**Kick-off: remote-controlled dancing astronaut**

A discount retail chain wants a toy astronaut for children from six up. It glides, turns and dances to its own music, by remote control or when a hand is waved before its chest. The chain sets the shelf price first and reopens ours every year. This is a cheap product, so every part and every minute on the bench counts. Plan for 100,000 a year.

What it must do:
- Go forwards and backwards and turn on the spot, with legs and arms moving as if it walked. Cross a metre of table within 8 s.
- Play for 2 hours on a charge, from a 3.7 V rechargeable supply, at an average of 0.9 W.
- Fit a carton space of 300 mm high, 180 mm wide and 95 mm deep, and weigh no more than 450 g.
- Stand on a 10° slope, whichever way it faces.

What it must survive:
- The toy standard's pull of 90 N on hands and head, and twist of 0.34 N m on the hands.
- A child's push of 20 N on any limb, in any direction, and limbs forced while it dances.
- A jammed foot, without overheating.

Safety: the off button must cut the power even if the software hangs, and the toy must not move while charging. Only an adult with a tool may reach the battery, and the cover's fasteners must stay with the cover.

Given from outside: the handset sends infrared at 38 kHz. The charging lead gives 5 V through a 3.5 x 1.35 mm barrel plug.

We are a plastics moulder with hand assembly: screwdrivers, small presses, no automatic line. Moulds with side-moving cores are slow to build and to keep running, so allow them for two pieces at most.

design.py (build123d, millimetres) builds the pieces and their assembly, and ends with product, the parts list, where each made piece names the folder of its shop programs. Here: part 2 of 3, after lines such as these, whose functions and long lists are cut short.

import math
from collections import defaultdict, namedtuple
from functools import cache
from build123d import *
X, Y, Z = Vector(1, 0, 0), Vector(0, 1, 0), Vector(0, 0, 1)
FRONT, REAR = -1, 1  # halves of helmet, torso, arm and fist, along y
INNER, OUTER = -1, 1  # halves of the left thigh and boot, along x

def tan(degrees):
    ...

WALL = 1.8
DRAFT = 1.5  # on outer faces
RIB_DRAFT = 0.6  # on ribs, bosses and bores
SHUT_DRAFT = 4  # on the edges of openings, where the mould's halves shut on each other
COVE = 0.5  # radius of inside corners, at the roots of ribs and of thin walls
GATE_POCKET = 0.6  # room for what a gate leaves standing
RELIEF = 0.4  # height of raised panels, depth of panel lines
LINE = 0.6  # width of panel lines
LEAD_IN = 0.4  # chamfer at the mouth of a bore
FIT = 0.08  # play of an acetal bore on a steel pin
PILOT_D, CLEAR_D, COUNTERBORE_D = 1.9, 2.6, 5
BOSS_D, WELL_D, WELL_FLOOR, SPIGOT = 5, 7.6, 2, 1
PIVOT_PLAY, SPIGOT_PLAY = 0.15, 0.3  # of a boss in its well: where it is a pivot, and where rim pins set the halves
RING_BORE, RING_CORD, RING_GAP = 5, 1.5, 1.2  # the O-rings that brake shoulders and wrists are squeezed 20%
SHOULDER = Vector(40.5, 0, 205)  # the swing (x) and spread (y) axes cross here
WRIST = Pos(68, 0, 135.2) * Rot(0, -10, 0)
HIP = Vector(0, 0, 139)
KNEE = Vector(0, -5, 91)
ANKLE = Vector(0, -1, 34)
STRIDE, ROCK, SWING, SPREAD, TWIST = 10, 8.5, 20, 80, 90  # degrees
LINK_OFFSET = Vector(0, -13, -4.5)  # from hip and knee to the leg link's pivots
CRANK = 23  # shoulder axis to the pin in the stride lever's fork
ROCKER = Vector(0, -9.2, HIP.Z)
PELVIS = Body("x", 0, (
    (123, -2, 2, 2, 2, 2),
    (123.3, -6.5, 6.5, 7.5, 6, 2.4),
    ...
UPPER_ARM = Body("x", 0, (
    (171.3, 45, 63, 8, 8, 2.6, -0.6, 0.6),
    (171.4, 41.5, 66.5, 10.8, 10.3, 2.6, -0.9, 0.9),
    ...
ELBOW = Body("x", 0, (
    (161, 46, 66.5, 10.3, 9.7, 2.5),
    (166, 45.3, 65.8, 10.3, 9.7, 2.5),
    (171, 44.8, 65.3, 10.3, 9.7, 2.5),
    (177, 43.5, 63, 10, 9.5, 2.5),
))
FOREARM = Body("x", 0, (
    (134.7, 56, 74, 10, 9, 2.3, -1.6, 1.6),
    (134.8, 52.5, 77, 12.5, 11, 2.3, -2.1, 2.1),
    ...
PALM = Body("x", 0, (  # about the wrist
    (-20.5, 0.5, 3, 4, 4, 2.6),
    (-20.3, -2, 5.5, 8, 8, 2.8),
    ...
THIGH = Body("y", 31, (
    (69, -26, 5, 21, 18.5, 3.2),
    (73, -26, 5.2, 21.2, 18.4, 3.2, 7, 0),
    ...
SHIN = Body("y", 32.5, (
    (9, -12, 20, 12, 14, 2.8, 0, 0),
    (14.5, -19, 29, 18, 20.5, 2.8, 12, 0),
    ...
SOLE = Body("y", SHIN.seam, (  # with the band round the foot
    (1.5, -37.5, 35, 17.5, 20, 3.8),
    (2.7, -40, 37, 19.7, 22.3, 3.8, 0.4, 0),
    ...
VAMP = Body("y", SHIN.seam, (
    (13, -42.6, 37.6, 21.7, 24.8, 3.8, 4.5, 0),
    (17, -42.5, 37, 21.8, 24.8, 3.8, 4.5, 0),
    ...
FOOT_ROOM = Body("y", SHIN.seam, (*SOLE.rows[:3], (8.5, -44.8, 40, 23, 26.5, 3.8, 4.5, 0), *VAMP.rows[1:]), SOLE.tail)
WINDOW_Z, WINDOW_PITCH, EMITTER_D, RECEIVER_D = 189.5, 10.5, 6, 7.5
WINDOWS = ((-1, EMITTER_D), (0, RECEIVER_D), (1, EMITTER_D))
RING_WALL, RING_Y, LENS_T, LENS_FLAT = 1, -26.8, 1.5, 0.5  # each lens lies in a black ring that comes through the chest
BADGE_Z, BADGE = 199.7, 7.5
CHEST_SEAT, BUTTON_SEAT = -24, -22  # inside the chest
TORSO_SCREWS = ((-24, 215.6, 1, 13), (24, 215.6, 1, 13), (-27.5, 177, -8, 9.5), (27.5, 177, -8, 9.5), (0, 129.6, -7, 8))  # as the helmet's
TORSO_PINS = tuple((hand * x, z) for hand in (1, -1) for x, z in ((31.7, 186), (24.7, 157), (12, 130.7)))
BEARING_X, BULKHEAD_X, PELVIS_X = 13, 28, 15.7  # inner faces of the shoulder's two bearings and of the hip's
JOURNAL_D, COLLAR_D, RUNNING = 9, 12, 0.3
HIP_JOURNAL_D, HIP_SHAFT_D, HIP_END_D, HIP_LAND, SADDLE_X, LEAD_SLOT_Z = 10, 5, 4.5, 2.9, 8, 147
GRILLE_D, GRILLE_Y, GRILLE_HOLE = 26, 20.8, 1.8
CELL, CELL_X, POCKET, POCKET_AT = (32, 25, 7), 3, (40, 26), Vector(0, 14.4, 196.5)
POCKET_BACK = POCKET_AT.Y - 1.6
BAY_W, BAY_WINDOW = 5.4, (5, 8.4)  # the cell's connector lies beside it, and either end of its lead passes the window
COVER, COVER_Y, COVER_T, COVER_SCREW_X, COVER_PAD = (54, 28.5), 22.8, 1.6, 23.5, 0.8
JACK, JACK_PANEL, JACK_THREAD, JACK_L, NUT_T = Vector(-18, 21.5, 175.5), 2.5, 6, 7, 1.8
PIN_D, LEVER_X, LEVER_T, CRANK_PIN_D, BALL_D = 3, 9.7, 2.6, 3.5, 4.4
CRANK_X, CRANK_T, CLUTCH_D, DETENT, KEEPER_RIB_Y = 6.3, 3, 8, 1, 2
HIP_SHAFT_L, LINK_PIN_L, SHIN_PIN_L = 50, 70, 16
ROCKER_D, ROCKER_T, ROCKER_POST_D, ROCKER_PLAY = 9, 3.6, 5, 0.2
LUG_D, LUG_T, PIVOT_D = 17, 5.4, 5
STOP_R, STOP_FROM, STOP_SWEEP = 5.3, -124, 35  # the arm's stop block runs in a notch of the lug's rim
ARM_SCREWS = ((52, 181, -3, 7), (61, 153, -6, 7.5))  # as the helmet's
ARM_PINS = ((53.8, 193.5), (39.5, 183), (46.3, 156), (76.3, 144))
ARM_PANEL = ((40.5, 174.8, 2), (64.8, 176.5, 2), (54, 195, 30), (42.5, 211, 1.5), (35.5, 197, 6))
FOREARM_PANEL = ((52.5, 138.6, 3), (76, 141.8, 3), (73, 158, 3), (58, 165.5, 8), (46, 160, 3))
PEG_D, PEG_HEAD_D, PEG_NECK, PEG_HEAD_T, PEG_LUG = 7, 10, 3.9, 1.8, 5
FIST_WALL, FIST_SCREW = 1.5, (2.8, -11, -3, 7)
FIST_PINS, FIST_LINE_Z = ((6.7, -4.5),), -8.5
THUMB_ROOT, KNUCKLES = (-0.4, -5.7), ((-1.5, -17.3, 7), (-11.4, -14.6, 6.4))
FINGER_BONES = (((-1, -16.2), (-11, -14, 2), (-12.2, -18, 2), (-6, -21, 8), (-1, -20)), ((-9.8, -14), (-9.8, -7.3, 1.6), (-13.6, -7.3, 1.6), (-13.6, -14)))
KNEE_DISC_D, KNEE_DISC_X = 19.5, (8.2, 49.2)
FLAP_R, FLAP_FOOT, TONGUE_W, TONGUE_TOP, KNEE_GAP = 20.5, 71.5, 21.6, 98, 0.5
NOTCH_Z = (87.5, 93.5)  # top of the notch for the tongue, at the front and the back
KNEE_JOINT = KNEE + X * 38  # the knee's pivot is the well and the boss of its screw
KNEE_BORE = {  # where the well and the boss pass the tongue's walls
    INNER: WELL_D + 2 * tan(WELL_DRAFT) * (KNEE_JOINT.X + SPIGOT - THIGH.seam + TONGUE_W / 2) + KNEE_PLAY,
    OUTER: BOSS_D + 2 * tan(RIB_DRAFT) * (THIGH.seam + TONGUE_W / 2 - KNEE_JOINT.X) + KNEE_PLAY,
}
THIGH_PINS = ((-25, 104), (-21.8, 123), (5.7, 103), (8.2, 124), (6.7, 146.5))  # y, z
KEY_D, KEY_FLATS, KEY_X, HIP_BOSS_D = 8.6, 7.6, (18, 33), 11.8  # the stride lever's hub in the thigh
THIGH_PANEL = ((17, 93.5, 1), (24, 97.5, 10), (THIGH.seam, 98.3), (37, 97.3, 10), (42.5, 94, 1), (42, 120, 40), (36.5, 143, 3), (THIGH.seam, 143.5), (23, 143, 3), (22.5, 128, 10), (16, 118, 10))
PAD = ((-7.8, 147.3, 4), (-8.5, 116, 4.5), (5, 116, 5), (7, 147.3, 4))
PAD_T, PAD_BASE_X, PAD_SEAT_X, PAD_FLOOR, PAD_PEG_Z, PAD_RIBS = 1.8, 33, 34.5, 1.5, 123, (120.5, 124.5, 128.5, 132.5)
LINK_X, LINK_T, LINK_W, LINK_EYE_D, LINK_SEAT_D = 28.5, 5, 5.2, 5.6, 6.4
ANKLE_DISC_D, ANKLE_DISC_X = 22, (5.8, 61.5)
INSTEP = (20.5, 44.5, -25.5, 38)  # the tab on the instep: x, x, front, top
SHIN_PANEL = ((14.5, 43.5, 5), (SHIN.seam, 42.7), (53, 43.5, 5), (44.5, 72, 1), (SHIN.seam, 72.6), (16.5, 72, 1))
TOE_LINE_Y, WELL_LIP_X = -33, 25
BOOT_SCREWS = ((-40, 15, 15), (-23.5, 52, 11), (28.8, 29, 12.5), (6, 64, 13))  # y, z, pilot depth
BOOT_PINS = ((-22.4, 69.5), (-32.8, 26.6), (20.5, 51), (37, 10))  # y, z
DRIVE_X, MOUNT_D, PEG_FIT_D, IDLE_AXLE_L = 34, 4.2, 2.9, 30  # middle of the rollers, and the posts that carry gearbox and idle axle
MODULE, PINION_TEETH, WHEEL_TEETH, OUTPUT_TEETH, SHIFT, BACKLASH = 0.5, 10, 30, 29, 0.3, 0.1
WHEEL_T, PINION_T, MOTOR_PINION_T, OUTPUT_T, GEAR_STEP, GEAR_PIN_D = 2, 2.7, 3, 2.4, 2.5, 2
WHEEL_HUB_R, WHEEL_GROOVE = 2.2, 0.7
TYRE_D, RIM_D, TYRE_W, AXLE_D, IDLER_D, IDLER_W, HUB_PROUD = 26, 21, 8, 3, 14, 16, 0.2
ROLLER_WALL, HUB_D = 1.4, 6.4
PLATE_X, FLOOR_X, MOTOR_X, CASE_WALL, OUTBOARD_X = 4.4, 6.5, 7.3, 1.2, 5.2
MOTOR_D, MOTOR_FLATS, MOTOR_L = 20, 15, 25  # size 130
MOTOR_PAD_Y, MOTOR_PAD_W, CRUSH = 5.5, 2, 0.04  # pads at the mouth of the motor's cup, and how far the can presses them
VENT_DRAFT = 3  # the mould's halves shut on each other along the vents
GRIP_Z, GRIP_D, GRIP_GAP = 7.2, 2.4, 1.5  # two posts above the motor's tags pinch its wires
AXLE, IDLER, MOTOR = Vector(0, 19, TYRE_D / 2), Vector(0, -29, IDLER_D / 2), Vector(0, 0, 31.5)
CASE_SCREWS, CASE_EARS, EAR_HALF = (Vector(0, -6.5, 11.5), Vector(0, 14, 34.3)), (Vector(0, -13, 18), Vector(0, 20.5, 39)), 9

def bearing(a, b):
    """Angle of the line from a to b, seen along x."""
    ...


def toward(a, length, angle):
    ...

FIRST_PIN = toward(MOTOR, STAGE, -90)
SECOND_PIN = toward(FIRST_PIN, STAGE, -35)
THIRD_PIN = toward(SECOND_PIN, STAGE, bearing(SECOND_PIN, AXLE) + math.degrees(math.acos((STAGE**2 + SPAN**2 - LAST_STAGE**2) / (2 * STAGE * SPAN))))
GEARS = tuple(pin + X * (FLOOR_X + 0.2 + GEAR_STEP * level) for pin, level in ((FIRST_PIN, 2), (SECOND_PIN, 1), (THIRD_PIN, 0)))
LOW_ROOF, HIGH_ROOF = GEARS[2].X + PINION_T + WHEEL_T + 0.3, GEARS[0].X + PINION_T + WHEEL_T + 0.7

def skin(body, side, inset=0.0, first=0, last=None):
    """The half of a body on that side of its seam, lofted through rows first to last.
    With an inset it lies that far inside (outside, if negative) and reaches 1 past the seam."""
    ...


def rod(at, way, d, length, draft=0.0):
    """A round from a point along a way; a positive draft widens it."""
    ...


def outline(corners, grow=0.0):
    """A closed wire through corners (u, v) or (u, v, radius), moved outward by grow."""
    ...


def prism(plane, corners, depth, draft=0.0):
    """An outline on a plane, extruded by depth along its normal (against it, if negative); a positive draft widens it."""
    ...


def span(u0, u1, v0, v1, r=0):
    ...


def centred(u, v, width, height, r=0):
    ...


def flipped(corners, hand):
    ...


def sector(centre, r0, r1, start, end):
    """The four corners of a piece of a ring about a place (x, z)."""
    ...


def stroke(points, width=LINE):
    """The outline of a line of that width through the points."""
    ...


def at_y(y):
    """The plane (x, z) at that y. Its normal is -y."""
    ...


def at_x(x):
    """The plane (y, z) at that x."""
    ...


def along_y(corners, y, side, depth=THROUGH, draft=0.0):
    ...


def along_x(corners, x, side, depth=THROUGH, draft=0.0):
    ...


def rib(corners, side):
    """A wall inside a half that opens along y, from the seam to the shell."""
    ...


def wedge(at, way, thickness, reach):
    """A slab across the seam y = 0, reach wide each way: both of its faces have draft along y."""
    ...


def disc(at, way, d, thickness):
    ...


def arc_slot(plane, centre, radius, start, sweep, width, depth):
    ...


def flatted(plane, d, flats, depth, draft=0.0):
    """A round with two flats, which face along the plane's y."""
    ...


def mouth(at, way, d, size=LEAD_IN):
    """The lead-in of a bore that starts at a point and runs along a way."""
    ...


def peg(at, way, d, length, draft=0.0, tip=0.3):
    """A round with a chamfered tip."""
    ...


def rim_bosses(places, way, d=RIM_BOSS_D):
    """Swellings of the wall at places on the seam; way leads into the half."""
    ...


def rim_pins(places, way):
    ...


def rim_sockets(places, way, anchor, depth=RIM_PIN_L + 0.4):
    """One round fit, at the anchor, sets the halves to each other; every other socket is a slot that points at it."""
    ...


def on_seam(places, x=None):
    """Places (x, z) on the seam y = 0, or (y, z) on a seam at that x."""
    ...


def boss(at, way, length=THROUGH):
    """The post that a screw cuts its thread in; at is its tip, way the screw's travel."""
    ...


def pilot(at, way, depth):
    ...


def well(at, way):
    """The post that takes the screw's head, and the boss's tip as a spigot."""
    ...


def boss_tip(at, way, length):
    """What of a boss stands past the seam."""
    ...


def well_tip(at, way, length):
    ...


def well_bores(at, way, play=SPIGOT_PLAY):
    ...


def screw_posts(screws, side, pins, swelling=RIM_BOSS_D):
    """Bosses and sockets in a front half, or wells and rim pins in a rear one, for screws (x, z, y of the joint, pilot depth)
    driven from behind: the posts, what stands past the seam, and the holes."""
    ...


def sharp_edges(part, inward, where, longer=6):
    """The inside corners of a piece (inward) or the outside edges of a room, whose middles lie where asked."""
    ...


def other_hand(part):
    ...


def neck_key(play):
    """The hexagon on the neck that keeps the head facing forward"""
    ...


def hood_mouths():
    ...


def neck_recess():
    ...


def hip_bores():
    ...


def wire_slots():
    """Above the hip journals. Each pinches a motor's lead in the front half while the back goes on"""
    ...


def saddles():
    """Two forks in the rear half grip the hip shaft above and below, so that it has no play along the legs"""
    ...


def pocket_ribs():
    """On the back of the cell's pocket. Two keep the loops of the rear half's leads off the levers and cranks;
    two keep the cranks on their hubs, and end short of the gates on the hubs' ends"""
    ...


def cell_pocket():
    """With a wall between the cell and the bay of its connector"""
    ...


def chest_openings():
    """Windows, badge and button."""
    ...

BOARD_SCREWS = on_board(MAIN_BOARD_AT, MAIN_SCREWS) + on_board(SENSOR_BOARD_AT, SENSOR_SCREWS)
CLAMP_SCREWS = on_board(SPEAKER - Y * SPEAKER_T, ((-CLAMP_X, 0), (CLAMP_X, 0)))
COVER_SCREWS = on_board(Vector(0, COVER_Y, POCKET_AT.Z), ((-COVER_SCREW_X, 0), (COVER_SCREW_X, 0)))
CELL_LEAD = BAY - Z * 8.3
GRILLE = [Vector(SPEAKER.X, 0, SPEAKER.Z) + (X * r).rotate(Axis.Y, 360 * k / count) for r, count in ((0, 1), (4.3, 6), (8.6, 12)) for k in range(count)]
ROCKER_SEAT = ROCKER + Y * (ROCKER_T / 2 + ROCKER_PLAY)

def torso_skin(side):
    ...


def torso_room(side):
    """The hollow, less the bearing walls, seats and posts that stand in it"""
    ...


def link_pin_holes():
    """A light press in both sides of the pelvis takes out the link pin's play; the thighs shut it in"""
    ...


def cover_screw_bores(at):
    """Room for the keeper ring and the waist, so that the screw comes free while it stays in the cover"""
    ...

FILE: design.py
def torso_half(side):
    _, tips, holes = screw_posts(TORSO_SCREWS, side, TORSO_PINS)
    with BuildPart() as half:
        add(torso_skin(side))
        add(torso_room(side), mode=Mode.SUBTRACT)
        if tips:
            add(tips)
        add(holes, mode=Mode.SUBTRACT)
        add(hood_mouths() + hip_bores(), mode=Mode.SUBTRACT)
        add([disc(HIP + X * hand * 14.5, X * hand, HIP_BOSS_D + 0.6, PELVIS_X - 14.45) for hand in (1, -1)], mode=Mode.SUBTRACT)  # faces for the stride levers' collars
        add([rod(Vector(hand * (BEARING_X - 1), 0, SHOULDER.Z), X * hand, JOURNAL_D + RUNNING, 19) for hand in (1, -1)], mode=Mode.SUBTRACT)
        add([neck_recess(), neck_key(0.15)], mode=Mode.SUBTRACT)
        if side == FRONT:
            add([*chest_openings(), *link_pin_holes(), *wire_slots(), *pilot(ROCKER_SEAT, -Y, 9), rod((0, CHEST_SEAT, WINDOW_Z), Y, RECEIVER_D + 2.4, 3, DRAFT)], mode=Mode.SUBTRACT)
            add([rod((k * WINDOW_PITCH, -26.3, WINDOW_Z), -Y, d - 0.1, 1.5, 45) for k, d in WINDOWS], mode=Mode.SUBTRACT)
            add([h for at in BOARD_SCREWS for h in pilot(at, -Y, 5.5)], mode=Mode.SUBTRACT)
        else:
            add(pocket_ribs())
            fillet(sharp_edges(half.part, True, lambda p: abs(p.Y - POCKET_BACK) < 0.01 and abs(p.X) < BEARING_X + 2, 1), COVE)
            add(cell_pocket(), mode=Mode.SUBTRACT)
            add(along_y(centred(0, POCKET_AT.Z, COVER[0] + 0.4, COVER[1] + 0.4, 2.7), COVER_Y, REAR, 4, DRAFT), mode=Mode.SUBTRACT)
            add(along_y(centred(0, POCKET_AT.Z, 4, COVER[1] + 2 * GATE_POCKET, 0.3), COVER_Y, REAR, 4, DRAFT), mode=Mode.SUBTRACT)  # nicks for the cover's gate, whichever way round it lies
            add([along_y(centred(CELL_LEAD.X, CELL_LEAD.Z, *BAY_WINDOW, 0.5), CELL_LEAD.Y - 3, REAR, 3.5), rod(JACK + Y, -Y, JACK_THREAD + 0.2, 6), rod(JACK - Y * JACK_PANEL, -Y, 9.8, 12, RIB_DRAFT)], mode=Mode.SUBTRACT)
            add([rod(at + Y * (GRILLE_Y - WALL - 0.5), Y, GRILLE_HOLE, 3, 1) for at in GRILLE], mode=Mode.SUBTRACT)
            add([*(h for at in CLAMP_SCREWS for h in pilot(at, Y, 5.1)), *(h for at in COVER_SCREWS for h in cover_screw_bores(at))], mode=Mode.SUBTRACT)
            add([saddle & (skin(PELVIS, side, WALL / 2) + along_y(centred(0, HIP.Z, 30, 20), 0, FRONT, 5)) for saddle in saddles()])
            fillet(sharp_edges(half.part, True, lambda p: abs(abs(p.X) - SADDLE_X) < 1.2 and abs(p.Z - HIP.Z) < 1 and p.Y > HIP_SHAFT_D), COVE)
    return half.part


def make_torso_front():
    return torso_half(FRONT)


def make_torso_rear():
    return torso_half(REAR)


# ---------------------------------------------------------------- arms and fists

PAD_Y = {FRONT: -LUG_T / 2, REAR: LUG_T / 2 + RING_GAP}  # the lug lies on the front pad, an O-ring between it and the rear one
SHOULDER_JOINT = SHOULDER + Y * (PAD_Y[REAR] + SPIGOT)
PEG_TOP = PEG_NECK + PEG_HEAD_T


def lug_slot(side):
    """Room for the shoulder hub's lug, open over the arm's top."""
    x, z = SHOULDER.X, SHOULDER.Z
    slot = ((x - 14, z - 7), (x, z - 7), (x + 7, z - 1.8), (x + 14, z + 1.5), (x + 14, z + 14), (x - 14, z + 14))
    return along_y(slot, -side, side, 1 + LUG_T / 2 + 0.25) + rod(SHOULDER - Y * side, Y * side, LUG_D + 0.6, 1 + LUG_T / 2 + 0.25)


def wrist_bore():
    return WRIST * rod(-Z * 3, Z, PEG_D + RUNNING, PEG_NECK + 3.5)


@cache
def arm_half(side):
    """Upper arm, fixed elbow and forearm in one. Above the wrist's eye a shelf presses an O-ring on the fist's peg,
    and a stop meets the peg's lug"""
    posts, tips, holes = screw_posts(ARM_SCREWS, side, ARM_PINS)
    pad, shelf, stop_x = SHOULDER + Y * PAD_Y[side], PEG_TOP + RING_GAP, -PEG_LUG / 2
    with BuildPart() as room:
        add(skin(UPPER_ARM, side, WALL, first=3))
        add(skin(ELBOW, side, WALL))
        add(skin(FOREARM, side, WALL, first=2, last=8))
        add([*posts, WRIST * rib(span(-6.5, 6.5, -3, PEG_NECK - 0.03), side), WRIST * rib(span(stop_x - 3, 16, shelf, shelf + 1.6), side)], mode=Mode.SUBTRACT)
        add(WRIST * along_y(span(stop_x - 2.6, stop_x - 0.02, 0, shelf + 0.8), side * PEG_HEAD_D / 2, side, 14, RIB_DRAFT), mode=Mode.SUBTRACT)
        add(rod(pad, Y * side, 8.6, 12, RIB_DRAFT), mode=Mode.SUBTRACT)
        foot = pad.Y + side * 0.4  # the stop block's foot, and the rib that ties it to both flanks
        add(along_y(sector(SHOULDER, 3.8, LUG_D / 2 + 1.4, STOP_FROM - 1, STOP_FROM + STOP_SWEEP + 1), foot, side, 12, RIB_DRAFT), mode=Mode.SUBTRACT)
        add(along_y(centred(SHOULDER.X + 2, SHOULDER.Z - 6.8, 26, 1.2), foot + side * 0.2, side, 12, RIB_DRAFT), mode=Mode.SUBTRACT)
    with BuildPart() as half:
        for body in (UPPER_ARM, ELBOW, FOREARM):
            add(skin(body, side))
        add(skin(UPPER_ARM, side, -RELIEF, first=2) & along_y(ARM_PANEL, side * 4, side, 14, -DRAFT))
        add(skin(FOREARM, side, -RELIEF) & along_y(FOREARM_PANEL, side * 4, side, 16, -DRAFT))
        add(room.part, mode=Mode.SUBTRACT)
        add([lug_slot(side), wrist_bore()], mode=Mode.SUBTRACT)
        add(along_y(sector(SHOULDER, STOP_R + 0.5, LUG_D / 2 + 1.2, STOP_FROM, STOP_FROM + STOP_SWEEP), side * 0.1, side, abs(foot) + 0.4, RIB_DRAFT))
        if side == FRONT:
            add([rod(pad, -Y, 8, 1), peg(pad, Y, PIVOT_D, SHOULDER_JOINT.Y - pad.Y, -RIB_DRAFT)])
            add(pilot(SHOULDER_JOINT, -Y, 10.5), mode=Mode.SUBTRACT)
        else:
            add(tips)
            add(well_bores(SHOULDER_JOINT, -Y, PIVOT_PLAY), mode=Mode.SUBTRACT)
        add(holes, mode=Mode.SUBTRACT)
    return half.part


def make_left_arm_front():
    return arm_half(FRONT)


def make_left_arm_rear():
    return arm_half(REAR)


def make_right_arm_front():
    return other_hand(arm_half(FRONT))


def make_right_arm_rear():
    return other_hand(arm_half(REAR))


def digit(corners, side, depth, edge, grow=0.0):
    """A finger or thumb: a drafted bar along y with a rounded end."""
    with BuildPart() as bar:
        with BuildSketch(Plane.XZ):
            add(Face(outline(corners, grow)))
        extrude(amount=depth, dir=Y * side, taper=1)
        fillet(bar.faces().sort_by(Axis.Y)[0 if side == FRONT else -1].edges(), edge)
    return bar.part


@cache
def fist_half(side):
    """About the wrist, with the thumb at the front."""
    posts, tips, holes = screw_posts((FIST_SCREW,), side, FIST_PINS)
    root = Vector(THUMB_ROOT[0], 0, THUMB_ROOT[1])
    with BuildPart() as room:
        add(skin(PALM, side, FIST_WALL, last=6))
        add(along_y(((-1, -16.2), (-4, -17), (-9.5, -15.8), (-10.5, -13.3, 0.6), (-12.6, -13.6, 0.8), (-11, -17.4, 1), (-6, -19.2, 3), (-1, -18.3)), -side / 2, side, 8.5, -RIB_DRAFT))
        add(along_y(((-7, -4.9, 0.6), (-13.2, -5.5, 0.6), (-13.2, -7, 0.6), (-7, -7, 0.6)), -side / 2, side, 9 if side == FRONT else 5, -RIB_DRAFT))
        add(posts, mode=Mode.SUBTRACT)
    with BuildPart() as half:
        add(skin(PALM, side))
        armour = along_y(((1, -1.2), (14, -1.2), (14, -14.6), (5.5, -14, 1), (4, -8)), 0, side, 14, -DRAFT) - rod(root, Y * side, 11.5, 15, DRAFT)
        armour -= along_y(centred(8, FIST_LINE_Z, 14, LINE), 0, side, 14, DRAFT)
        add(skin(PALM, side, -0.7) & armour)
        for bone, depth in zip(FINGER_BONES, (10, 9.5)):  # the middle fingers stand a little proud of the outer ones
            add([digit(bone, side, depth, 1.2, -0.1), digit(bone, side, depth / 2, 0.8, 0.35)])
        add(digit(((-3, -2.6), (-16, -4.2, 1.9), (-16, -8.2, 1.9), (-3, -8.8)), side, 11.3 if side == FRONT else 7, 1.6))
        for x, z, d in KNUCKLES:
            add([rod((x, 0, z), Y * side, d, 10.3, -1), rod((x, side * 10.3, z), Y * side, d - 0.4, 0.8, -50)])
        if side == FRONT:
            add([rod(root - Y * 6, -Y, 9.8, 5.8, -DRAFT), rod(root - Y * 11.8, -Y, 7.4, 0.8, -50)])
        stem = rod(-Z * 1.5, Z, PEG_D, PEG_NECK + 2) + disc(Z * PEG_NECK, Z, PEG_HEAD_D, PEG_HEAD_T) + disc(Z * (PEG_TOP - 0.5), Z, RING_BORE, RING_GAP + 0.1)
        add(stem & along_y(centred(0, 0, 20, 20), 0, side, 10))
        add(along_y(span(0, PEG_HEAD_D / 2 + 2.2, PEG_NECK + 0.05, PEG_TOP - 0.1), 0, side, PEG_LUG / 2, -RIB_DRAFT))
        add(room.part, mode=Mode.SUBTRACT)
        if tips:
            add(tips)
        add(holes, mode=Mode.SUBTRACT)
    return half.part


def make_left_fist_front():
    return fist_half(FRONT)


def make_left_fist_rear():
    return fist_half(REAR)


def make_right_fist_front():
    return other_hand(fist_half(FRONT))


def make_right_fist_rear():
    return other_hand(fist_half(REAR))


# ---------------------------------------------------------------- legs

def thigh_foot(side):
    """What is cut off the thigh below the knee, to leave a round flap about it."""
    at, lean = KNEE + X * (THIGH.seam - side), (TONGUE_W / 2 + KNEE_GAP + 1) * tan(SHUT_DRAFT)  # the flap has its sizes beside the notch
    flap = rod(at, X * side, 2 * (FLAP_R + lean), 30, -SHUT_DRAFT) & along_x(span(-40, 30, FLAP_FOOT - lean, 160), at.X, side, 30, -SHUT_DRAFT)
    return along_x(span(-32, 14, 64, KNEE.Z - 5), at.X, side, 28, DRAFT) - flap


def pad_peg_hole():
    return rod((38, 0, PAD_PEG_Z), X, 2.7, 10)


def knee_notch():
    """The gap for the boot's tongue, arched at the front."""
    x0, x1 = THIGH.seam - TONGUE_W / 2 - KNEE_GAP, THIGH.seam + TONGUE_W / 2 + KNEE_GAP
    arch = lambda top, drop: ((x0, 60), (x1, 60), (x1, top - drop, 2), (THIGH.seam + 6, top - 0.35, 12), (THIGH.seam, top), (THIGH.seam - 6, top - 0.35, 12), (x0, top - drop, 2))
    return along_y(arch(NOTCH_Z[0], 2), KNEE.Y - 8, FRONT, 25) + along_y(arch(NOTCH_Z[1], 2), KNEE.Y - 8, REAR, 30).cut(along_x(span(-40, KNEE.Y + 4, NOTCH_Z[0] - 5, 120), 0, 1))


LINK_ANGLE = bearing(Vector(), LINK_OFFSET)


def hip_slots():
    """The link pin's slot, whose ends stop the stride, and the slot that passes the motor's lead and plug"""
    radius, width = LINK_OFFSET.length, PIN_D + 0.5
    half = STRIDE - math.degrees(0.25 / radius)
    return [arc_slot(at_x(14), (HIP.Y, HIP.Z), radius, LINK_ANGLE - half, 2 * half, width, 10), arc_slot(at_x(14), (HIP.Y, HIP.Z), 8.1, 96, 32, 3.6, 11)]


def link_fence():
    """With the thigh's front wall it keeps the link's upper eye behind the slot until the pin is in"""
    r, half = LINK_OFFSET.length - LINK_EYE_D / 2 - 0.3, STRIDE + 12
    arc = lambda radius, steps: [toward(HIP, radius, LINK_ANGLE + half * k / 2) for k in steps]
    return along_x([(p.Y, p.Z) for p in arc(r, range(-2, 3)) + arc(r - 1.1, range(2, -3, -1))], THIGH.seam + 1.5, INNER, 16, RIB_DRAFT)


@cache
def thigh_half(side):
    """The inner half is keyed to the stride lever; the pad's screw draws both halves onto it."""
    way, seam, face = X * side, X * THIGH.seam, KNEE + X * KNEE_DISC_X[side > 0]
    pins = on_seam(THIGH_PINS, THIGH.seam)
    with BuildPart() as room:
        add(skin(THIGH, side, WALL))
        add(rod(face - way * WALL, -way, KNEE_DISC_D - 2 * WALL - 1, 6, DRAFT))
        add(rod(HIP + seam, way, HIP_BOSS_D, 30, RIB_DRAFT), mode=Mode.SUBTRACT)
        add([well(KNEE_JOINT, X), link_fence()] if side == INNER else boss(KNEE_JOINT, X), mode=Mode.SUBTRACT)
        add(rim_bosses(pins, way), mode=Mode.SUBTRACT)
    with BuildPart() as half:
        add(skin(THIGH, side))
        panel = along_y(THIGH_PANEL, -12, FRONT, 20) & along_x(span(-40, 0, 80, 160), THIGH.seam, side, 30)
        add(skin(THIGH, side, -RELIEF / 2) & panel)  # half as high as the others, so that its arch leaves the mould
        add(thigh_foot(side), mode=Mode.SUBTRACT)
        with BuildPart(mode=Mode.PRIVATE) as cap:
            add(rod(face, -way, KNEE_DISC_D - 0.6, 10, 4))
            fillet(cap.edges().filter_by(GeomType.CIRCLE).sort_by(Axis.X)[-1 if side == OUTER else 0], 1.2)
        add(cap.part)
        add(room.part, mode=Mode.SUBTRACT)
        add(knee_notch(), mode=Mode.SUBTRACT)
        if side == INNER:
            add([rod(HIP + X * KEY_X[0], X, HIP_BOSS_D - 0.2, 2, RIB_DRAFT), well_tip(KNEE_JOINT, X, KNEE_JOINT.X + SPIGOT - THIGH.seam), *rim_pins(pins, way)])
            add([*well_bores(KNEE_JOINT, X, PIVOT_PLAY), *hip_slots()], mode=Mode.SUBTRACT)
            add([flatted(Plane(HIP + X * (KEY_X[0] - 1), x_dir=Z, z_dir=X), KEY_D + 0.05, KEY_FLATS + 0.08, 16, -RIB_DRAFT), mouth(HIP + X * KEY_X[0], X, KEY_D + 0.03, 0.3)], mode=Mode.SUBTRACT)
        else:
            add([*pilot(KNEE_JOINT, X, 9.5), *rim_sockets(pins[:-1], way, pins[0], 5.4), *rim_sockets(pins[-1:], way, pins[0])], mode=Mode.SUBTRACT)  # cored deep where the flank leaves room
            add([rod(HIP + seam, X, KEY_D - 0.15, KEY_X[1] + 0.2 - THIGH.seam), rod(HIP + seam, X, CLEAR_D, 6), rod(HIP + X * PAD_SEAT_X, X, WELL_D + 0.1, 12, RIB_DRAFT)], mode=Mode.SUBTRACT)
            add(pad_peg_hole(), mode=Mode.SUBTRACT)
    return half.part


def make_left_thigh_outer():
    return thigh_half(OUTER)


def make_left_thigh_inner():
    return thigh_half(INNER)


def make_right_thigh_outer():
    return other_hand(thigh_half(OUTER))


def make_right_thigh_inner():
    return other_hand(thigh_half(INNER))


def pad_stock():
    return along_x(PAD, PAD_BASE_X, OUTER, 16, -3)


@cache
def make_left_thigh_pad():
    seat = HIP + X * PAD_SEAT_X
    with BuildPart() as under:
        add(skin(THIGH, OUTER, -0.05))
        add([rod(seat, X, WELL_D - 0.3, 12, RIB_DRAFT), rod((40.3, 0, PAD_PEG_Z), X, 2.4, 8, RIB_DRAFT)], mode=Mode.SUBTRACT)
    with BuildPart() as pad:
        add(skin(THIGH, OUTER, -PAD_T) & pad_stock())
        add(under.part, mode=Mode.SUBTRACT)
        grooves = [along_x(stroke(((-4.5, z + 1.3), (2.5, z - 1.3)), 1.4), 36, OUTER, 14) for z in PAD_RIBS]
        add(Part(grooves) - skin(THIGH, OUTER, 0.7 - PAD_T), mode=Mode.SUBTRACT)
        add([rod(seat, X, CLEAR_D, PAD_FLOOR), rod(seat + X * PAD_FLOOR, X, COUNTERBORE_D - 0.2, 12, RIB_DRAFT)], mode=Mode.SUBTRACT)
    return pad.part


def make_right_thigh_pad():
    return other_hand(make_left_thigh_pad())


def knee_seat(side, wall=0.0):
    """The shin's shoulder beside the tongue, hollowed to the thigh's flap."""
    return rod(KNEE + X * (THIGH.seam + side * (TONGUE_W / 2 - wall)), X * side, 2 * (FLAP_R + KNEE_GAP + wall), 20, RIB_DRAFT)


def tongue_top(side):
    return along_x(span(-30, 10, TONGUE_TOP, 104), SHIN.seam - side, side, 20, SHUT_DRAFT)


def sole_windows(side):
    """Openings for the rollers"""
    reach = lambda width: width / 2 + 1 + side * (DRIVE_X - SHIN.seam)
    return [along_x(centred(at.Y, 2.5, length, 5.5), SHIN.seam - side, side, 1 + reach(width), -SHUT_DRAFT) for at, length, width in ((AXLE, 20.8, TYRE_W), (IDLER, 15, IDLER_W))]


def boot_joint(y, z):
    """Where a boss of the outer half meets its well."""
    return Vector(SHIN.seam - SPIGOT, y, z)


def shin_well_mouth():
    """The shin's screw well comes out at a flat angle: its lip is cut back to a land of 0.5."""
    y, z, _ = BOOT_SCREWS[1]
    half = ((12, 2.55, 0), (21.3, 2.4, 7), (WELL_LIP_X, 0.95, 1.2))
    return along_y([(x, z + way * dz, r) for way in (1, -1) for x, dz, r in half[::way]], y, FRONT, 6)

@cache
def boot_half(side):
    """Shin and foot in one. Its posts carry gearbox, idle axle and the pin of the link's lower eye"""
    way, face, post = X * side, ANKLE + X * ANKLE_DISC_X[side > 0], KNEE + LINK_OFFSET
    screws, pins = [boot_joint(y, z) for y, z, _ in BOOT_SCREWS], on_seam(BOOT_PINS, SHIN.seam)
    shoulder, axle_seat = post + X * (LINK_X + LINK_T / 2) + way * (LINK_T / 2 + 0.15), IDLER + X * DRIVE_X + way * (IDLER_W / 2 + 0.4)
    this_side = along_x(span(-60, 60, -5, 120), SHIN.seam, side, 40)
    with BuildPart() as room:
        add(skin(SHIN, side, WALL))
        add(skin(FOOT_ROOM, side, WALL))
        add(rod(face - way * (WALL + 0.5), -way, ANKLE_DISC_D - 2 * WALL, 9, 12))
        add(knee_seat(side, WALL), mode=Mode.SUBTRACT)
        add([(well if side == INNER else boss)(at, X) for at in screws] + rim_bosses(pins, way), mode=Mode.SUBTRACT)
        mounts = [rod(at + X * (DRIVE_X + side * EAR_HALF), way, MOUNT_D, 20, RIB_DRAFT) for at in CASE_EARS]
        pegs = [peg(at + X * (DRIVE_X + side * EAR_HALF), -way, PEG_FIT_D, 4, -1, LEAD_IN) for at in CASE_EARS]
        add([*mounts, *pegs, rod(axle_seat, way, MOUNT_D, 20, RIB_DRAFT)], mode=Mode.SUBTRACT)
        add(rod(shoulder, way, LINK_SEAT_D, 20, RIB_DRAFT), mode=Mode.SUBTRACT)
    with BuildPart() as half:
        for body in (SOLE, VAMP, SHIN):
            add(skin(body, side))
        line = along_x(span(TOE_LINE_Y - LINE / 2, TOE_LINE_Y + LINE / 2, 5, 25), SHIN.seam + side * 10, side, 20)
        add(line - skin(SOLE, side, RELIEF) - skin(VAMP, side, RELIEF), mode=Mode.SUBTRACT)
        add(skin(SHIN, side, -RELIEF, first=3) & along_y(SHIN_PANEL, -12, FRONT, 20) & this_side)
        x0, x1, front, top = INSTEP
        end = x1 if side == OUTER else x0
        tab = prism(Plane.XY.offset(28), ((SHIN.seam, front), (end, front + 0.8, 2), (end - side * 0.3, front + 5), (SHIN.seam, front + 5)), 12)
        add(tab & along_x(span(-40, 0, 28.5, top), SHIN.seam, side, 20, -DRAFT))
        with BuildPart(mode=Mode.PRIVATE) as cap:
            add(rod(face, -way, ANKLE_DISC_D, 7.5, 22))
            fillet(cap.edges().filter_by(GeomType.CIRCLE).sort_by(Axis.X)[-1 if side == OUTER else 0], 0.8)
            add(rod(face, -way, ANKLE_DISC_D - 4, 0.5, -45), mode=Mode.SUBTRACT)
        add(cap.part)
        add(knee_seat(side), mode=Mode.SUBTRACT)
        add(tongue_top(side), mode=Mode.SUBTRACT)
        add(room.part, mode=Mode.SUBTRACT)
        add(sole_windows(side), mode=Mode.SUBTRACT)
        add([rod(KNEE + X * SHIN.seam, way, KNEE_BORE[side], 20), mouth(KNEE + X * THIGH.seam + way * TONGUE_W / 2, -way, KNEE_BORE[side], 0.3)], mode=Mode.SUBTRACT)
        add([rod(IDLER + X * (DRIVE_X + side * (IDLE_AXLE_L / 2 + 0.2)), -way, GEAR_PIN_D + 0.02, 8, RIB_DRAFT), mouth(axle_seat, way, GEAR_PIN_D + 0.17)], mode=Mode.SUBTRACT)
        add([rod(shoulder, way, PIN_D + (0.06 if side == INNER else -0.04), (SHIN_PIN_L - LINK_T) / 2 + (side == INNER) * 0.4 - 0.15), mouth(shoulder, way, PIN_D)], mode=Mode.SUBTRACT)
        if side == INNER:
            add(rim_pins(pins, way))
            add([h for at in screws for h in well_bores(at, X)] + [shin_well_mouth()], mode=Mode.SUBTRACT)
        else:
            add([boss_tip(at, X, SPIGOT) for at in screws])
            add([h for at, (_, _, depth) in zip(screws, BOOT_SCREWS) for h in pilot(at, X, depth)] + rim_sockets(pins, way, post + X * SHIN.seam), mode=Mode.SUBTRACT)  # the shin pin sets the halves
    return half.part


def with_axle_bearing(side):
    """The half that the drive axle's free end points into. Its bearing stands on a rib on the sole, so that the roller runs between bearings"""
    way = X * side
    face = AXLE + X * DRIVE_X + way * OUTBOARD_X
    with BuildPart() as half:
        add(boot_half(side))
        post = rod(face, way, AXLE_D + 3, 24, RIB_DRAFT) + along_x(span(AXLE.Y - 0.7, AXLE.Y + 0.7, 0, AXLE.Z), face.X + side * 0.1, side, 24, RIB_DRAFT)
        add(post & skin(FOOT_ROOM, side, WALL / 2))
        fillet(sharp_edges(half.part, True, lambda p: abs(p.Y - AXLE.Y) < 1.5 and p.Z < AXLE.Z - 2), COVE)
        add([rod(face, way, AXLE_D + 0.2, 12, -RIB_DRAFT), mouth(face, way, AXLE_D + 0.2)], mode=Mode.SUBTRACT)
    return half.part


def make_left_boot_outer():
    return boot_half(OUTER)


def make_left_boot_inner():
    return with_axle_bearing(INNER)


def make_right_boot_outer():
    return other_hand(with_axle_bearing(OUTER))


def make_right_boot_inner():
    return other_hand(boot_half(INNER))


# ---------------------------------------------------------------- walking linkage

CRANK_PIN = Vector(LEVER_X + LEVER_T / 2, 0, SHOULDER.Z - CRANK)
ROCKER_BALL = ROCKER + X * CRANK_PIN.X
BALL_TRACK = Vector(-ROCKER.Y, ROCKER_BALL.X, 0).normalized()  # in its fork the ball moves forward and inward


def detents():
    """Two vees that face each other across the clutch's seat."""
    apex, rise = CLUTCH_D / 2 - DETENT, DETENT + 0.5
    return [flipped(((apex, 0), (apex + rise, -rise), (apex + rise, rise)), side) for side in (FRONT, REAR)]


def make_shoulder_hub():
    """About the shoulders' axis. Its lug carries the arm, collar and disc hold it in the bulkhead, and its notched end takes the crank."""
    disc_x, centre = BULKHEAD_X + 1.85, Vector(SHOULDER.X, 0, 0)
    with BuildPart() as hub:
        with BuildSketch(at_y(LUG_T / 2)):
            with Locations(centre):
                Circle(LUG_D / 2)
            add(Face(outline(span(disc_x + 0.7, SHOULDER.X, -6.5, 6.5))))
            add(Face(outline(sector(centre, 0, 2 * LUG_D, STOP_FROM, STOP_FROM + STOP_SWEEP + SPREAD)[:3])), mode=Mode.SUBTRACT)
            with Locations(centre):
                Circle(STOP_R)
                Circle(PIVOT_D / 2 + 0.12, mode=Mode.SUBTRACT)
        extrude(amount=LUG_T)
        root, blend = disc_x + 1.4, 0.7  # the lug blends into the disc
        add([prism(Plane.XY.offset(-6.4), ((root - 0.3, side), (root + blend, side), (root + blend, side * LUG_T / 2), (root - 0.3, side * (LUG_T / 2 + blend + 0.3))), 12.8) for side in (FRONT, REAR)])
        add([arc_slot(at_y(side * 0.9).offset(0 if side == FRONT else -LUG_T), (centre.X, 0), 6.2, 5, 95, 1.8, LUG_T) for side in (FRONT, REAR)], mode=Mode.SUBTRACT)
        shoulder = CRANK_X + CRANK_T + 0.05
        add([disc(X * disc_x, X, 23, 1.5), disc(X * (BULKHEAD_X - 1.7), X, COLLAR_D, 1.6), rod(X * shoulder, X, JOURNAL_D, disc_x + 0.5 - shoulder)])
        add([rod(X * (CRANK_X + 0.4), X, CLUTCH_D, CRANK_T), rod(X * (CRANK_X + 0.4), -X, CLUTCH_D, 0.5, -35) & wedge(X * CRANK_X, X, 2, CLUTCH_D)])
        add([along_x(vee, shoulder - 0.1, -1, CRANK_T + 1) for vee in detents()], mode=Mode.SUBTRACT)
        for side in (FRONT, REAR):
            add([along_y(span(x0, x1, -half, half, 0.5), side, side, 6, 1) for x0, x1, half in ((shoulder + 0.9, BEARING_X - 0.3, 2.1), (BEARING_X + 1.5, disc_x - 0.15, 1.1), (disc_x + 1.65, SHOULDER.X - STOP_R + 0.3, 1.5))], mode=Mode.SUBTRACT)
    return hub.part


def make_arm_crank():
    """Its pin runs in the stride lever's fork. Its two legs are springs: if the arm is forced, their teeth leave
    the hub's notches at 0.05 N m, and click home when it is turned back."""
    r, root = CLUTCH_D / 2, 3.7 - CRANK
    with BuildPart() as crank:
        with BuildSketch(at_x(CRANK_X)):
            Circle(r + 2.3)
            add(Face(outline(((-r - 1.9, -2), (r + 1.9, -2), (3.6, root), (2.6, -CRANK - 2.7, 2.2), (-2.6, -CRANK - 2.7, 2.2), (-3.6, root)))))
            Circle(r - 0.02, mode=Mode.SUBTRACT)
            add([Face(outline(((-2.9, -2), (2.9, -2), (0.85, root, 0.8), (-0.85, root, 0.8)))), Face(outline(centred(0, r + 1, 1.6, 4)))], mode=Mode.SUBTRACT)
            add([Face(outline(((*apex, 0.5), *base))) for apex, *base in detents()])
        extrude(amount=CRANK_T)
        add(rod(Vector(CRANK_X + CRANK_T, 0, -CRANK), X, CRANK_PIN_D + 0.03, LEVER_X + LEVER_T + 0.2 - CRANK_X - CRANK_T, -RIB_DRAFT))
        chamfer(crank.faces().sort_by(Axis.X)[-1].edges(), 0.3)
        add(rod(Vector(CRANK_X, 0, -CRANK), X, 2, CRANK_T - 0.5, -2), mode=Mode.SUBTRACT)
    return crank.part


@cache
def make_left_stride_lever():
    """About the hips' axis. The upper fork swings the arm, the front fork takes the rocker, the keyed hub carries the thigh.
    The steel shaft reaches far into the hub, bears on a land at each end of its bore, and takes the moment of a leg that is pulled sideways."""
    pin, top, front, jaw = CRANK_PIN.Z - HIP.Z, CRANK_PIN.Z - HIP.Z + 4.8, ROCKER.Y - 2, BALL_D / 2 + 0.1
    with BuildPart() as lever:
        with BuildSketch(at_x(LEVER_X)):
            Circle(HIP_BOSS_D / 2 + 0.1)
            add(Face(outline(((-3.4, 0), (3.4, 0), (2.4, pin - 8, 6), (3.8, pin - 3, 3), (3.8, top, 0.8), (-3.8, top, 0.8), (-3.8, pin - 3, 3), (-2.4, pin - 8, 6)))))
            add(Face(outline(((0, -5.2), (-5, -4.9, 8), (front, -4.2, 0.9), (front, 4.2, 0.9), (-5, 4.9, 8), (0, 5.2)))))
            with Locations((0, pin + 4.7)):
                SlotCenterToCenter(10, CRANK_PIN_D + 0.2, rotation=90, mode=Mode.SUBTRACT)
            with Locations((ROCKER.Y - 4.5, 0)):
                SlotCenterToCenter(10, 2 * jaw, mode=Mode.SUBTRACT)
            add(Face(outline(((front + 1.1, -jaw + 0.1), (front + 1.1, jaw - 0.1), (front - 0.1, jaw + 0.7), (front - 0.1, -jaw - 0.7)))), mode=Mode.SUBTRACT)
        extrude(amount=LEVER_T)
        add(rod(X * (LEVER_X + LEVER_T), X, HIP_BOSS_D, PELVIS_X - 0.25 - LEVER_X - LEVER_T, -1))
        add(rod(X * (PELVIS_X - 0.25), X, HIP_JOURNAL_D, KEY_X[0] - PELVIS_X + 0.25, -RIB_DRAFT))
        add(flatted(Plane(X * KEY_X[0], x_dir=Z, z_dir=X), KEY_D, KEY_FLATS, KEY_X[1] - KEY_X[0], -RIB_DRAFT))
        chamfer(lever.faces().sort_by(Axis.X)[-1].edges(), LEAD_IN)
        near, far = LEVER_X + HIP_LAND, HIP_SHAFT_L / 2 + 0.2 - HIP_LAND
        taper = Solid.make_cone((HIP_SHAFT_D + FIT) / 2, (HIP_END_D + FIT) / 2, far - near, at_x(near))
        add([rod(X * LEVER_X, X, HIP_SHAFT_D + FIT, HIP_LAND), taper, rod(X * far, X, HIP_END_D + FIT, HIP_LAND)], mode=Mode.SUBTRACT)
        add([mouth(X * LEVER_X, X, HIP_SHAFT_D + FIT), *pilot(X * KEY_X[1], -X, 6.3)], mode=Mode.SUBTRACT)
    return lever.part


def make_right_stride_lever():
    return other_hand(make_left_stride_lever())


def hip_shaft_profile():
    """Radius and place along the shaft, whose ends are reduced for the far lands of the stride levers."""
    step, end, r = LEVER_X + HIP_LAND, HIP_SHAFT_L / 2, HIP_END_D / 2
    half = [(HIP_SHAFT_D / 2, step), (r, step + 1), (r, end - 0.4), (r - 0.3, end), (0, end)]
    return [(radius, -at) for radius, at in half[::-1]] + half


def make_hip_shaft():
    with BuildPart() as shaft:
        with BuildSketch(Plane.XZ):
            Polygon(*hip_shaft_profile(), align=None)
        revolve(axis=Axis.Z)
    return shaft.part


def make_rocker():
    with BuildPart() as rocker:
        with BuildSketch(at_y(ROCKER_T / 2)):
            Circle(ROCKER_D / 2)
        extrude(amount=ROCKER_T)
        for hand in (1, -1):
            add(along_y(flipped(((2, -3.5), (ROCKER_BALL.X, -1.2), (ROCKER_BALL.X, 1.2), (2, 3.5)), hand), -1.5, REAR, 3))
            add(Solid.make_sphere(BALL_D / 2, Plane(X * hand * ROCKER_BALL.X, z_dir=X)))
        add(rod(-Y * ROCKER_T, Y, ROCKER_POST_D + 0.35, 2 * ROCKER_T), mode=Mode.SUBTRACT)
    return rocker.part


def make_leg_link():
    """An H-section from its upper eye along x to its lower eye; both eyes run on steel pins."""
    length, web = (HIP - KNEE).length, 1.6
    with BuildPart() as link:
        with BuildSketch():
            with Locations((0, 0), (length, 0)):
                Circle(LINK_EYE_D / 2)
            with Locations((length / 2, 0)):
                Rectangle(length, LINK_W)
        extrude(amount=LINK_T / 2, both=True)
        for side in (1, -1):
            add(prism(Plane.XY.offset(side * web / 2), span(3.2, length - 3.2, -1, 1, 0.8), side * LINK_T, DRAFT), mode=Mode.SUBTRACT)
            add([mouth(X * x + Z * side * LINK_T / 2, -Z * side, PIN_D + FIT, 0.5) for x in (0, length)], mode=Mode.SUBTRACT)
        with Locations((0, 0), (length, 0)):
            Hole((PIN_D + FIT) / 2)
    return link.part


# ---------------------------------------------------------------- foot drive


def gear_outline(teeth, shift):
    """Involute teeth of 20 degrees, the first on the x axis."""
    pitch = MODULE * teeth / 2
    base, root, tip = pitch * math.cos(math.radians(20)), pitch + MODULE * (shift - 1.25), pitch + MODULE * (shift + 1)
    involute = lambda r: math.sqrt(max(r * r / base**2 - 1, 0)) - math.acos(min(base / r, 1))
    half = lambda r: math.degrees((MODULE * (math.pi / 2 + 2 * shift * tan(20)) - BACKLASH / 2) / (2 * pitch) + involute(pitch) - involute(r))
    point = lambda r, angle: (X * r).rotate(Axis.Z, angle)
    edges = []
    for k in range(teeth):
        a, step = 360 * k / teeth, 360 / teeth
        for way in (-1, 1):
            edges.append(Edge.make_line(point(root, a + way * half(base)), point(base, a + way * half(base))))
            edges.append(Edge.make_three_point_arc(*(point(r, a + way * half(r)) for r in (base, (base + tip) / 2, tip))))
        edges.append(Edge.make_three_point_arc(*(point(tip, a + way * half(tip)) for way in (-1, 0, 1))))
        edges.append(Edge.make_three_point_arc(point(root, a + half(base)), point(root, a + step / 2), point(root, a + step - half(base))))
    return Face(Wire(edges))


def make_motor_pinion():
    with BuildPart() as pinion:
        extrude(gear_outline(PINION_TEETH, SHIFT), MOTOR_PINION_T, dir=Z)
        add([rod(Vector(), Z, 1.96, MOTOR_PINION_T), rod(Vector(), Z, 2.4, 0.3, -45)], mode=Mode.SUBTRACT)
    return pinion.part


def make_compound_gear():
    with BuildPart() as gear:
        extrude(gear_outline(PINION_TEETH, SHIFT), PINION_T, dir=Z)
        extrude(Pos(0, 0, PINION_T) * gear_outline(WHEEL_TEETH, -SHIFT), WHEEL_T, dir=Z)
        with BuildSketch(Plane.XY.offset(PINION_T + WHEEL_T)):
            Circle(5.6)
            Circle(WHEEL_HUB_R, mode=Mode.SUBTRACT)
        extrude(amount=-WHEEL_GROOVE, mode=Mode.SUBTRACT)
        add([rod(Vector(), Z, GEAR_PIN_D + 0.12, PINION_T + WHEEL_T), mouth(Vector(), Z, GEAR_PIN_D + 0.12, 0.3)], mode=Mode.SUBTRACT)
    return gear.part


def make_output_gear():
    with BuildPart() as gear:
        extrude(gear_outline(OUTPUT_TEETH, -SHIFT), OUTPUT_T, dir=Z)
        with BuildSketch(Plane.XY.offset(OUTPUT_T)):
            Circle(5.3)
            Circle(3.1, mode=Mode.SUBTRACT)
        extrude(amount=-0.8, mode=Mode.SUBTRACT)
        add([rod(Vector(), Z, AXLE_D - 0.03, GEAR_STEP), mouth(Vector(), Z, AXLE_D - 0.03, 0.3)], mode=Mode.SUBTRACT)
    return gear.part


GEAR_ROOM = MODULE * (WHEEL_TEETH / 2 + 1) + 0.25
CASE_LOBES = ((MOTOR, MOTOR_D / 2 + 0.4, HIGH_ROOF), (FIRST_PIN, GEAR_ROOM, HIGH_ROOF), (SECOND_PIN, GEAR_ROOM, HIGH_ROOF - GEAR_STEP), (THIRD_PIN, GEAR_ROOM, LOW_ROOF), (AXLE, GEAR_ROOM - 0.3, LOW_ROOF))
GEAR_PIN_L, LID_PLAY = 10, 0.12  # the case sets the pins; the lid only steadies their ends
GEAR_PINS = (GEARS[0] - X * 3.3, GEARS[1] - X * 3.3, THIRD_PIN + X * PLATE_X)  # their ends in the case; the third is flush with the plate, behind which the roller runs


def motor_pocket():
    return flatted(Plane(MOTOR + X * (MOTOR_X - MOTOR_L), x_dir=Y, z_dir=X), MOTOR_D + 0.15, MOTOR_FLATS + 0.15, MOTOR_L, RIB_DRAFT)


def motor_pads():
    """Two on each flat of the can, in the plate at the cup's mouth. They hold the motor's shaft end, and so fix the first mesh."""
    face, back = MOTOR_FLATS / 2 - CRUSH, MOTOR_FLATS / 2 + 0.8
    profile = ((PLATE_X, face), (FLOOR_X - 0.6, face), (FLOOR_X, face + 0.4), (FLOOR_X, back), (PLATE_X, back))
    return [along_y([(x, MOTOR.Z + level * z) for x, z in profile], y - MOTOR_PAD_W / 2, REAR, MOTOR_PAD_W) for y in (MOTOR_PAD_Y, -MOTOR_PAD_Y) for level in (1, -1)]


def motor_vents():
    """Slots through the cup behind the pads, which also free them in the mould."""
    places = [(y, MOTOR.Z + level * (MOTOR_FLATS / 2 + 1.3)) for y in (MOTOR_PAD_Y, -MOTOR_PAD_Y) for level in (1, -1)]
    return [along_x(centred(y, z, MOTOR_PAD_W + 0.2, 2.8), PLATE_X, -1, MOTOR_L, VENT_DRAFT) for y, z in places]


def make_gear_case():
    """The floor of the gearbox, with the motor's cup and the two sleeves that the boot's pegs enter. The axle turns at 115 rpm in greased bores."""
    with BuildPart() as case:
        floor, thickness = X * FLOOR_X, FLOOR_X - PLATE_X
        add([rod(at + floor, -X, 2 * (r + CASE_WALL + 0.1), thickness, -2) for at, r, _ in CASE_LOBES])
        for screw, ear, lobe in zip(CASE_SCREWS, CASE_EARS, (FIRST_PIN, THIRD_PIN)):
            web = (screw, lobe, MOTOR, ear) if ear.Y < 0 else (MOTOR, lobe, lobe + Y * 8, ear)
            add([along_x([(p.Y, p.Z) for p in web], FLOOR_X, -1, thickness, -2), *(rod(at + floor, -X, 7.6, thickness, -2) for at in (screw, ear))])
        add(flatted(Plane(MOTOR + X * PLATE_X, x_dir=Y, z_dir=X), MOTOR_D + 3, MOTOR_FLATS + 3, MOTOR_X - MOTOR_L - 1.3 - PLATE_X, -RIB_DRAFT))
        for ear in CASE_EARS:
            add([rod(ear + X * PLATE_X, -X, 5.8, PLATE_X + EAR_HALF - 0.1, -RIB_DRAFT), rod(ear + X * FLOOR_X, X, 5.6, EAR_HALF - 0.1 - FLOOR_X, -1)])
        add([rod(at - X * 0.1, -X, 4, at.X - PLATE_X - 1, RIB_DRAFT) for at in GEARS])
        add([rod(MOTOR + Vector(MOTOR_X - MOTOR_L - 1, hand * (GRIP_D + GRIP_GAP) / 2, GRIP_Z), -X, GRIP_D, 3.6, -1) for hand in (1, -1)])
        add([motor_pocket(), *motor_vents()], mode=Mode.SUBTRACT)
        add(motor_pads())
        with BuildSketch(at_x(MOTOR_X - MOTOR_L)):  # for the motor's end bearing and tags
            with Locations((MOTOR.Y, MOTOR.Z)):
                Circle(5.2)
                Rectangle(17.4, 3.6)
        extrude(amount=-2, mode=Mode.SUBTRACT)
        add([cut for ear in CASE_EARS for way in (X, -X) for cut in (rod(ear, way, PEG_FIT_D, EAR_HALF, RIB_DRAFT), mouth(ear + way * (EAR_HALF - 0.1), -way, PEG_FIT_D + 0.18, 0.3))], mode=Mode.SUBTRACT)
        add([peg(end + X * 5, -X, GEAR_PIN_D - 0.03, 5, tip=GEAR_PIN_D / 10) for end in GEAR_PINS], mode=Mode.SUBTRACT)  # each pin stops on its chamfer
        add([mouth(at - X * 0.1, -X, GEAR_PIN_D - 0.03, 0.3) for at in GEARS[:2]], mode=Mode.SUBTRACT)
        add([rod(AXLE, X, AXLE_D + 0.12, 10), mouth(AXLE + X * PLATE_X, X, AXLE_D + 0.12, 0.3)], mode=Mode.SUBTRACT)
        add([hole for at in CASE_SCREWS for hole in (rod(at, X, CLEAR_D, 10), rod(at + X * (FLOOR_X - SPIGOT), X, BOSS_D + 0.15, 2), mouth(at + floor, -X, BOSS_D + 0.15))], mode=Mode.SUBTRACT)
    return case.part


def make_gear_cover():
    rim = X * FLOOR_X
    with BuildPart() as room:
        for at, r, roof in CASE_LOBES:
            with BuildPart() as lobe:
                add(rod(at + rim, X, 2 * r + 0.2, roof - FLOOR_X, -RIB_DRAFT))
                fillet(lobe.faces().sort_by(Axis.X)[-1].edges(), COVE)
        add(rod((FIRST_PIN + THIRD_PIN) / 2 + rim, X, GEAR_ROOM, LOW_ROOF - FLOOR_X, -RIB_DRAFT))  # opens the corner where three chambers meet
        add([rod(MOTOR + Vector(MOTOR_X + 0.1, hand * 6.3, 2), X, 2.6, 12, RIB_DRAFT) for hand in (1, -1)], mode=Mode.SUBTRACT)  # hold the motor in its cup
        add([rod(at + X * (PINION_T + WHEEL_T + 0.2), X, 4.2, 6, RIB_DRAFT) for at in GEARS[:2]], mode=Mode.SUBTRACT)
        add(rod(FIRST_PIN + rim, X, 2 * GEAR_ROOM + 0.1, HIGH_ROOF - FLOOR_X, -RIB_DRAFT) & along_x(centred(SECOND_PIN.Y, SECOND_PIN.Z, 9, 9), FLOOR_X, 1))  # the second boss stands clear of the first wheel
    with BuildPart() as cover:
        add([rod(at + rim, X, 2 * (r + CASE_WALL) + 0.1, roof + CASE_WALL - FLOOR_X, -RIB_DRAFT) for at, r, roof in CASE_LOBES])
        add([rod(at + rim, X, 7.4, LOW_ROOF - FLOOR_X, -RIB_DRAFT) for at in CASE_SCREWS])
        add(along_x([(p.Y, p.Z) for p in (MOTOR, THIRD_PIN, CASE_SCREWS[1])], FLOOR_X, 1, LOW_ROOF - FLOOR_X))  # joins the upper boss fully to both chambers
        add([rod(end + X * (GEAR_PIN_L + 1.2), -X, 4.2, 4, RIB_DRAFT) for end in GEAR_PINS] + [rod(AXLE + X * LOW_ROOF, X, AXLE_D + 2.6, 2.6)])
        add(room.part, mode=Mode.SUBTRACT)
        add([peg(at + rim, -X, BOSS_D, SPIGOT) for at in CASE_SCREWS])
        add([hole for at in CASE_SCREWS for hole in pilot(at + rim - X * SPIGOT, X, 5.8)], mode=Mode.SUBTRACT)
        add([rod(end, X, GEAR_PIN_D + LID_PLAY, GEAR_PIN_L + 0.2) for end in GEAR_PINS] + [rod(AXLE + rim, X, AXLE_D + 0.12, 10)], mode=Mode.SUBTRACT)
        faces = [*(at + X * (PINION_T + WHEEL_T + 0.2) for at in GEARS[:2]), THIRD_PIN + X * LOW_ROOF]
        add([mouth(at, X, GEAR_PIN_D + LID_PLAY, 0.3) for at in faces] + [mouth(AXLE + X * LOW_ROOF, X, AXLE_D + 0.12)], mode=Mode.SUBTRACT)
    return cover.part


AXLE_ENDS, OUTPUT_X = (-9.7, LOW_ROOF + 2.6), FLOOR_X + 0.2


def axle_profile():
    """Radius and place along the plain axle; the roller's seat and the gear's are knurled."""
    (a, b), r = AXLE_ENDS, AXLE_D / 2
    return [(0, a), (r - 0.3, a), (r, a + 0.5), (r, b - 0.5), (r - 0.3, b), (0, b)]


def make_drive_axle():
    with BuildPart() as axle:
        with BuildSketch(Plane.XZ):
            Polygon(*axle_profile(), align=None)
        revolve(axis=Axis.Z)
    return axle.part


def spoked(d, width, bore, hub_d, bore_draft=0, cove=0):
    """A roller with a web in the middle of its rim and hub."""
    with BuildPart() as roller:
        with BuildSketch(Plane.XZ):
            half, lean = width / 2, width / 2 * tan(RIB_DRAFT)
            add(Face(outline(((bore / 2 + half * tan(bore_draft), -half - HUB_PROUD), (hub_d / 2 - lean, -half - HUB_PROUD), (hub_d / 2, -ROLLER_WALL / 2, cove), (d / 2 - ROLLER_WALL - lean, -ROLLER_WALL / 2, cove), (d / 2 - ROLLER_WALL, -half), (d / 2 - lean, -half), (d / 2, 0), (bore / 2, 0)))))
            mirror(about=Plane.XZ)
        revolve(axis=Axis.Z)
        add([mouth(way * (half + HUB_PROUD), -way, bore + width * tan(bore_draft), 0.3) for way in (Z, -Z)], mode=Mode.SUBTRACT)
    return roller.part


def make_drive_roller():
    """A notch across each end of its hub sinks the gate, so that either end may run against the gear case."""
    with BuildPart() as roller:
        add(spoked(RIM_D, TYRE_W, AXLE_D - 0.03, HUB_D, cove=ROLLER_WALL / 2))
        for way in (1, -1):
            add(prism(Plane.XY.offset(way * (TYRE_W / 2 + HUB_PROUD - GATE_POCKET)), span(0, HUB_D, -0.9, 0.9), way * 2 * GATE_POCKET, 10), mode=Mode.SUBTRACT)
    return roller.part


def make_idle_roller():
    return spoked(IDLER_D, IDLER_W, GEAR_PIN_D + 0.15, 4.8, RIB_DRAFT)


def make_tyre():
    with BuildPart() as tyre:
        with BuildSketch(Plane.XZ):
            add(Face(outline(((RIM_D / 2 - 0.2, -TYRE_W / 2), (TYRE_D / 2, -TYRE_W / 2, 0.8), (TYRE_D / 2, TYRE_W / 2, 0.8), (RIM_D / 2 - 0.2, TYRE_W / 2)))))
        revolve(axis=Axis.Z)
    return tyre.part


# ---------------------------------------------------------------- fittings of the torso


def window(d):
    """A dark lens that passes infrared, for a ring of that diameter; from its seat outward. A flat on its edge takes the gate."""
    r = d / 2 - RING_WALL - 0.02
    with BuildPart() as lens:
        with BuildSketch(Plane.XZ):
            with BuildLine():
                dome = TangentArc((0, LENS_T), (r, LENS_T - 0.4), tangent=(1, 0))
                Polyline(dome @ 1, (r, 0), (0, 0), dome @ 0)
            make_face()
        revolve(axis=Axis.Z)
        add(prism(Plane.XY, span(r - LENS_FLAT, d, -r, r), LENS_T), mode=Mode.SUBTRACT)
    return lens.part


def make_emitter_window():
    return window(EMITTER_D)


def make_receiver_window():
    return window(RECEIVER_D)


def make_chest_badge():
    with BuildPart() as badge:
        with BuildSketch():
            RectangleRounded(BADGE, BADGE, 1.4)
        extrude(amount=3.4, taper=RIB_DRAFT)
        fillet(badge.faces().sort_by(Axis.Z)[-1].edges(), 0.6)
        with BuildSketch():  # ears behind the chest wall
            with GridLocations(BADGE + 0.6, 0, 2, 1):
                Rectangle(2.6, 4.4)
        extrude(amount=-1)
    return badge.part


FOIL, FOIL_R, FOIL_T = (5, 6.5), 0.5, 0.1
FOAM, FOAM_R, FOAM_T = (28, 18), 2, 2  # squeezed 30%


def make_touch_foil():
    with BuildPart() as foil:
        with BuildSketch():
            RectangleRounded(*FOIL, FOIL_R)
        extrude(amount=FOIL_T)
    return foil.part
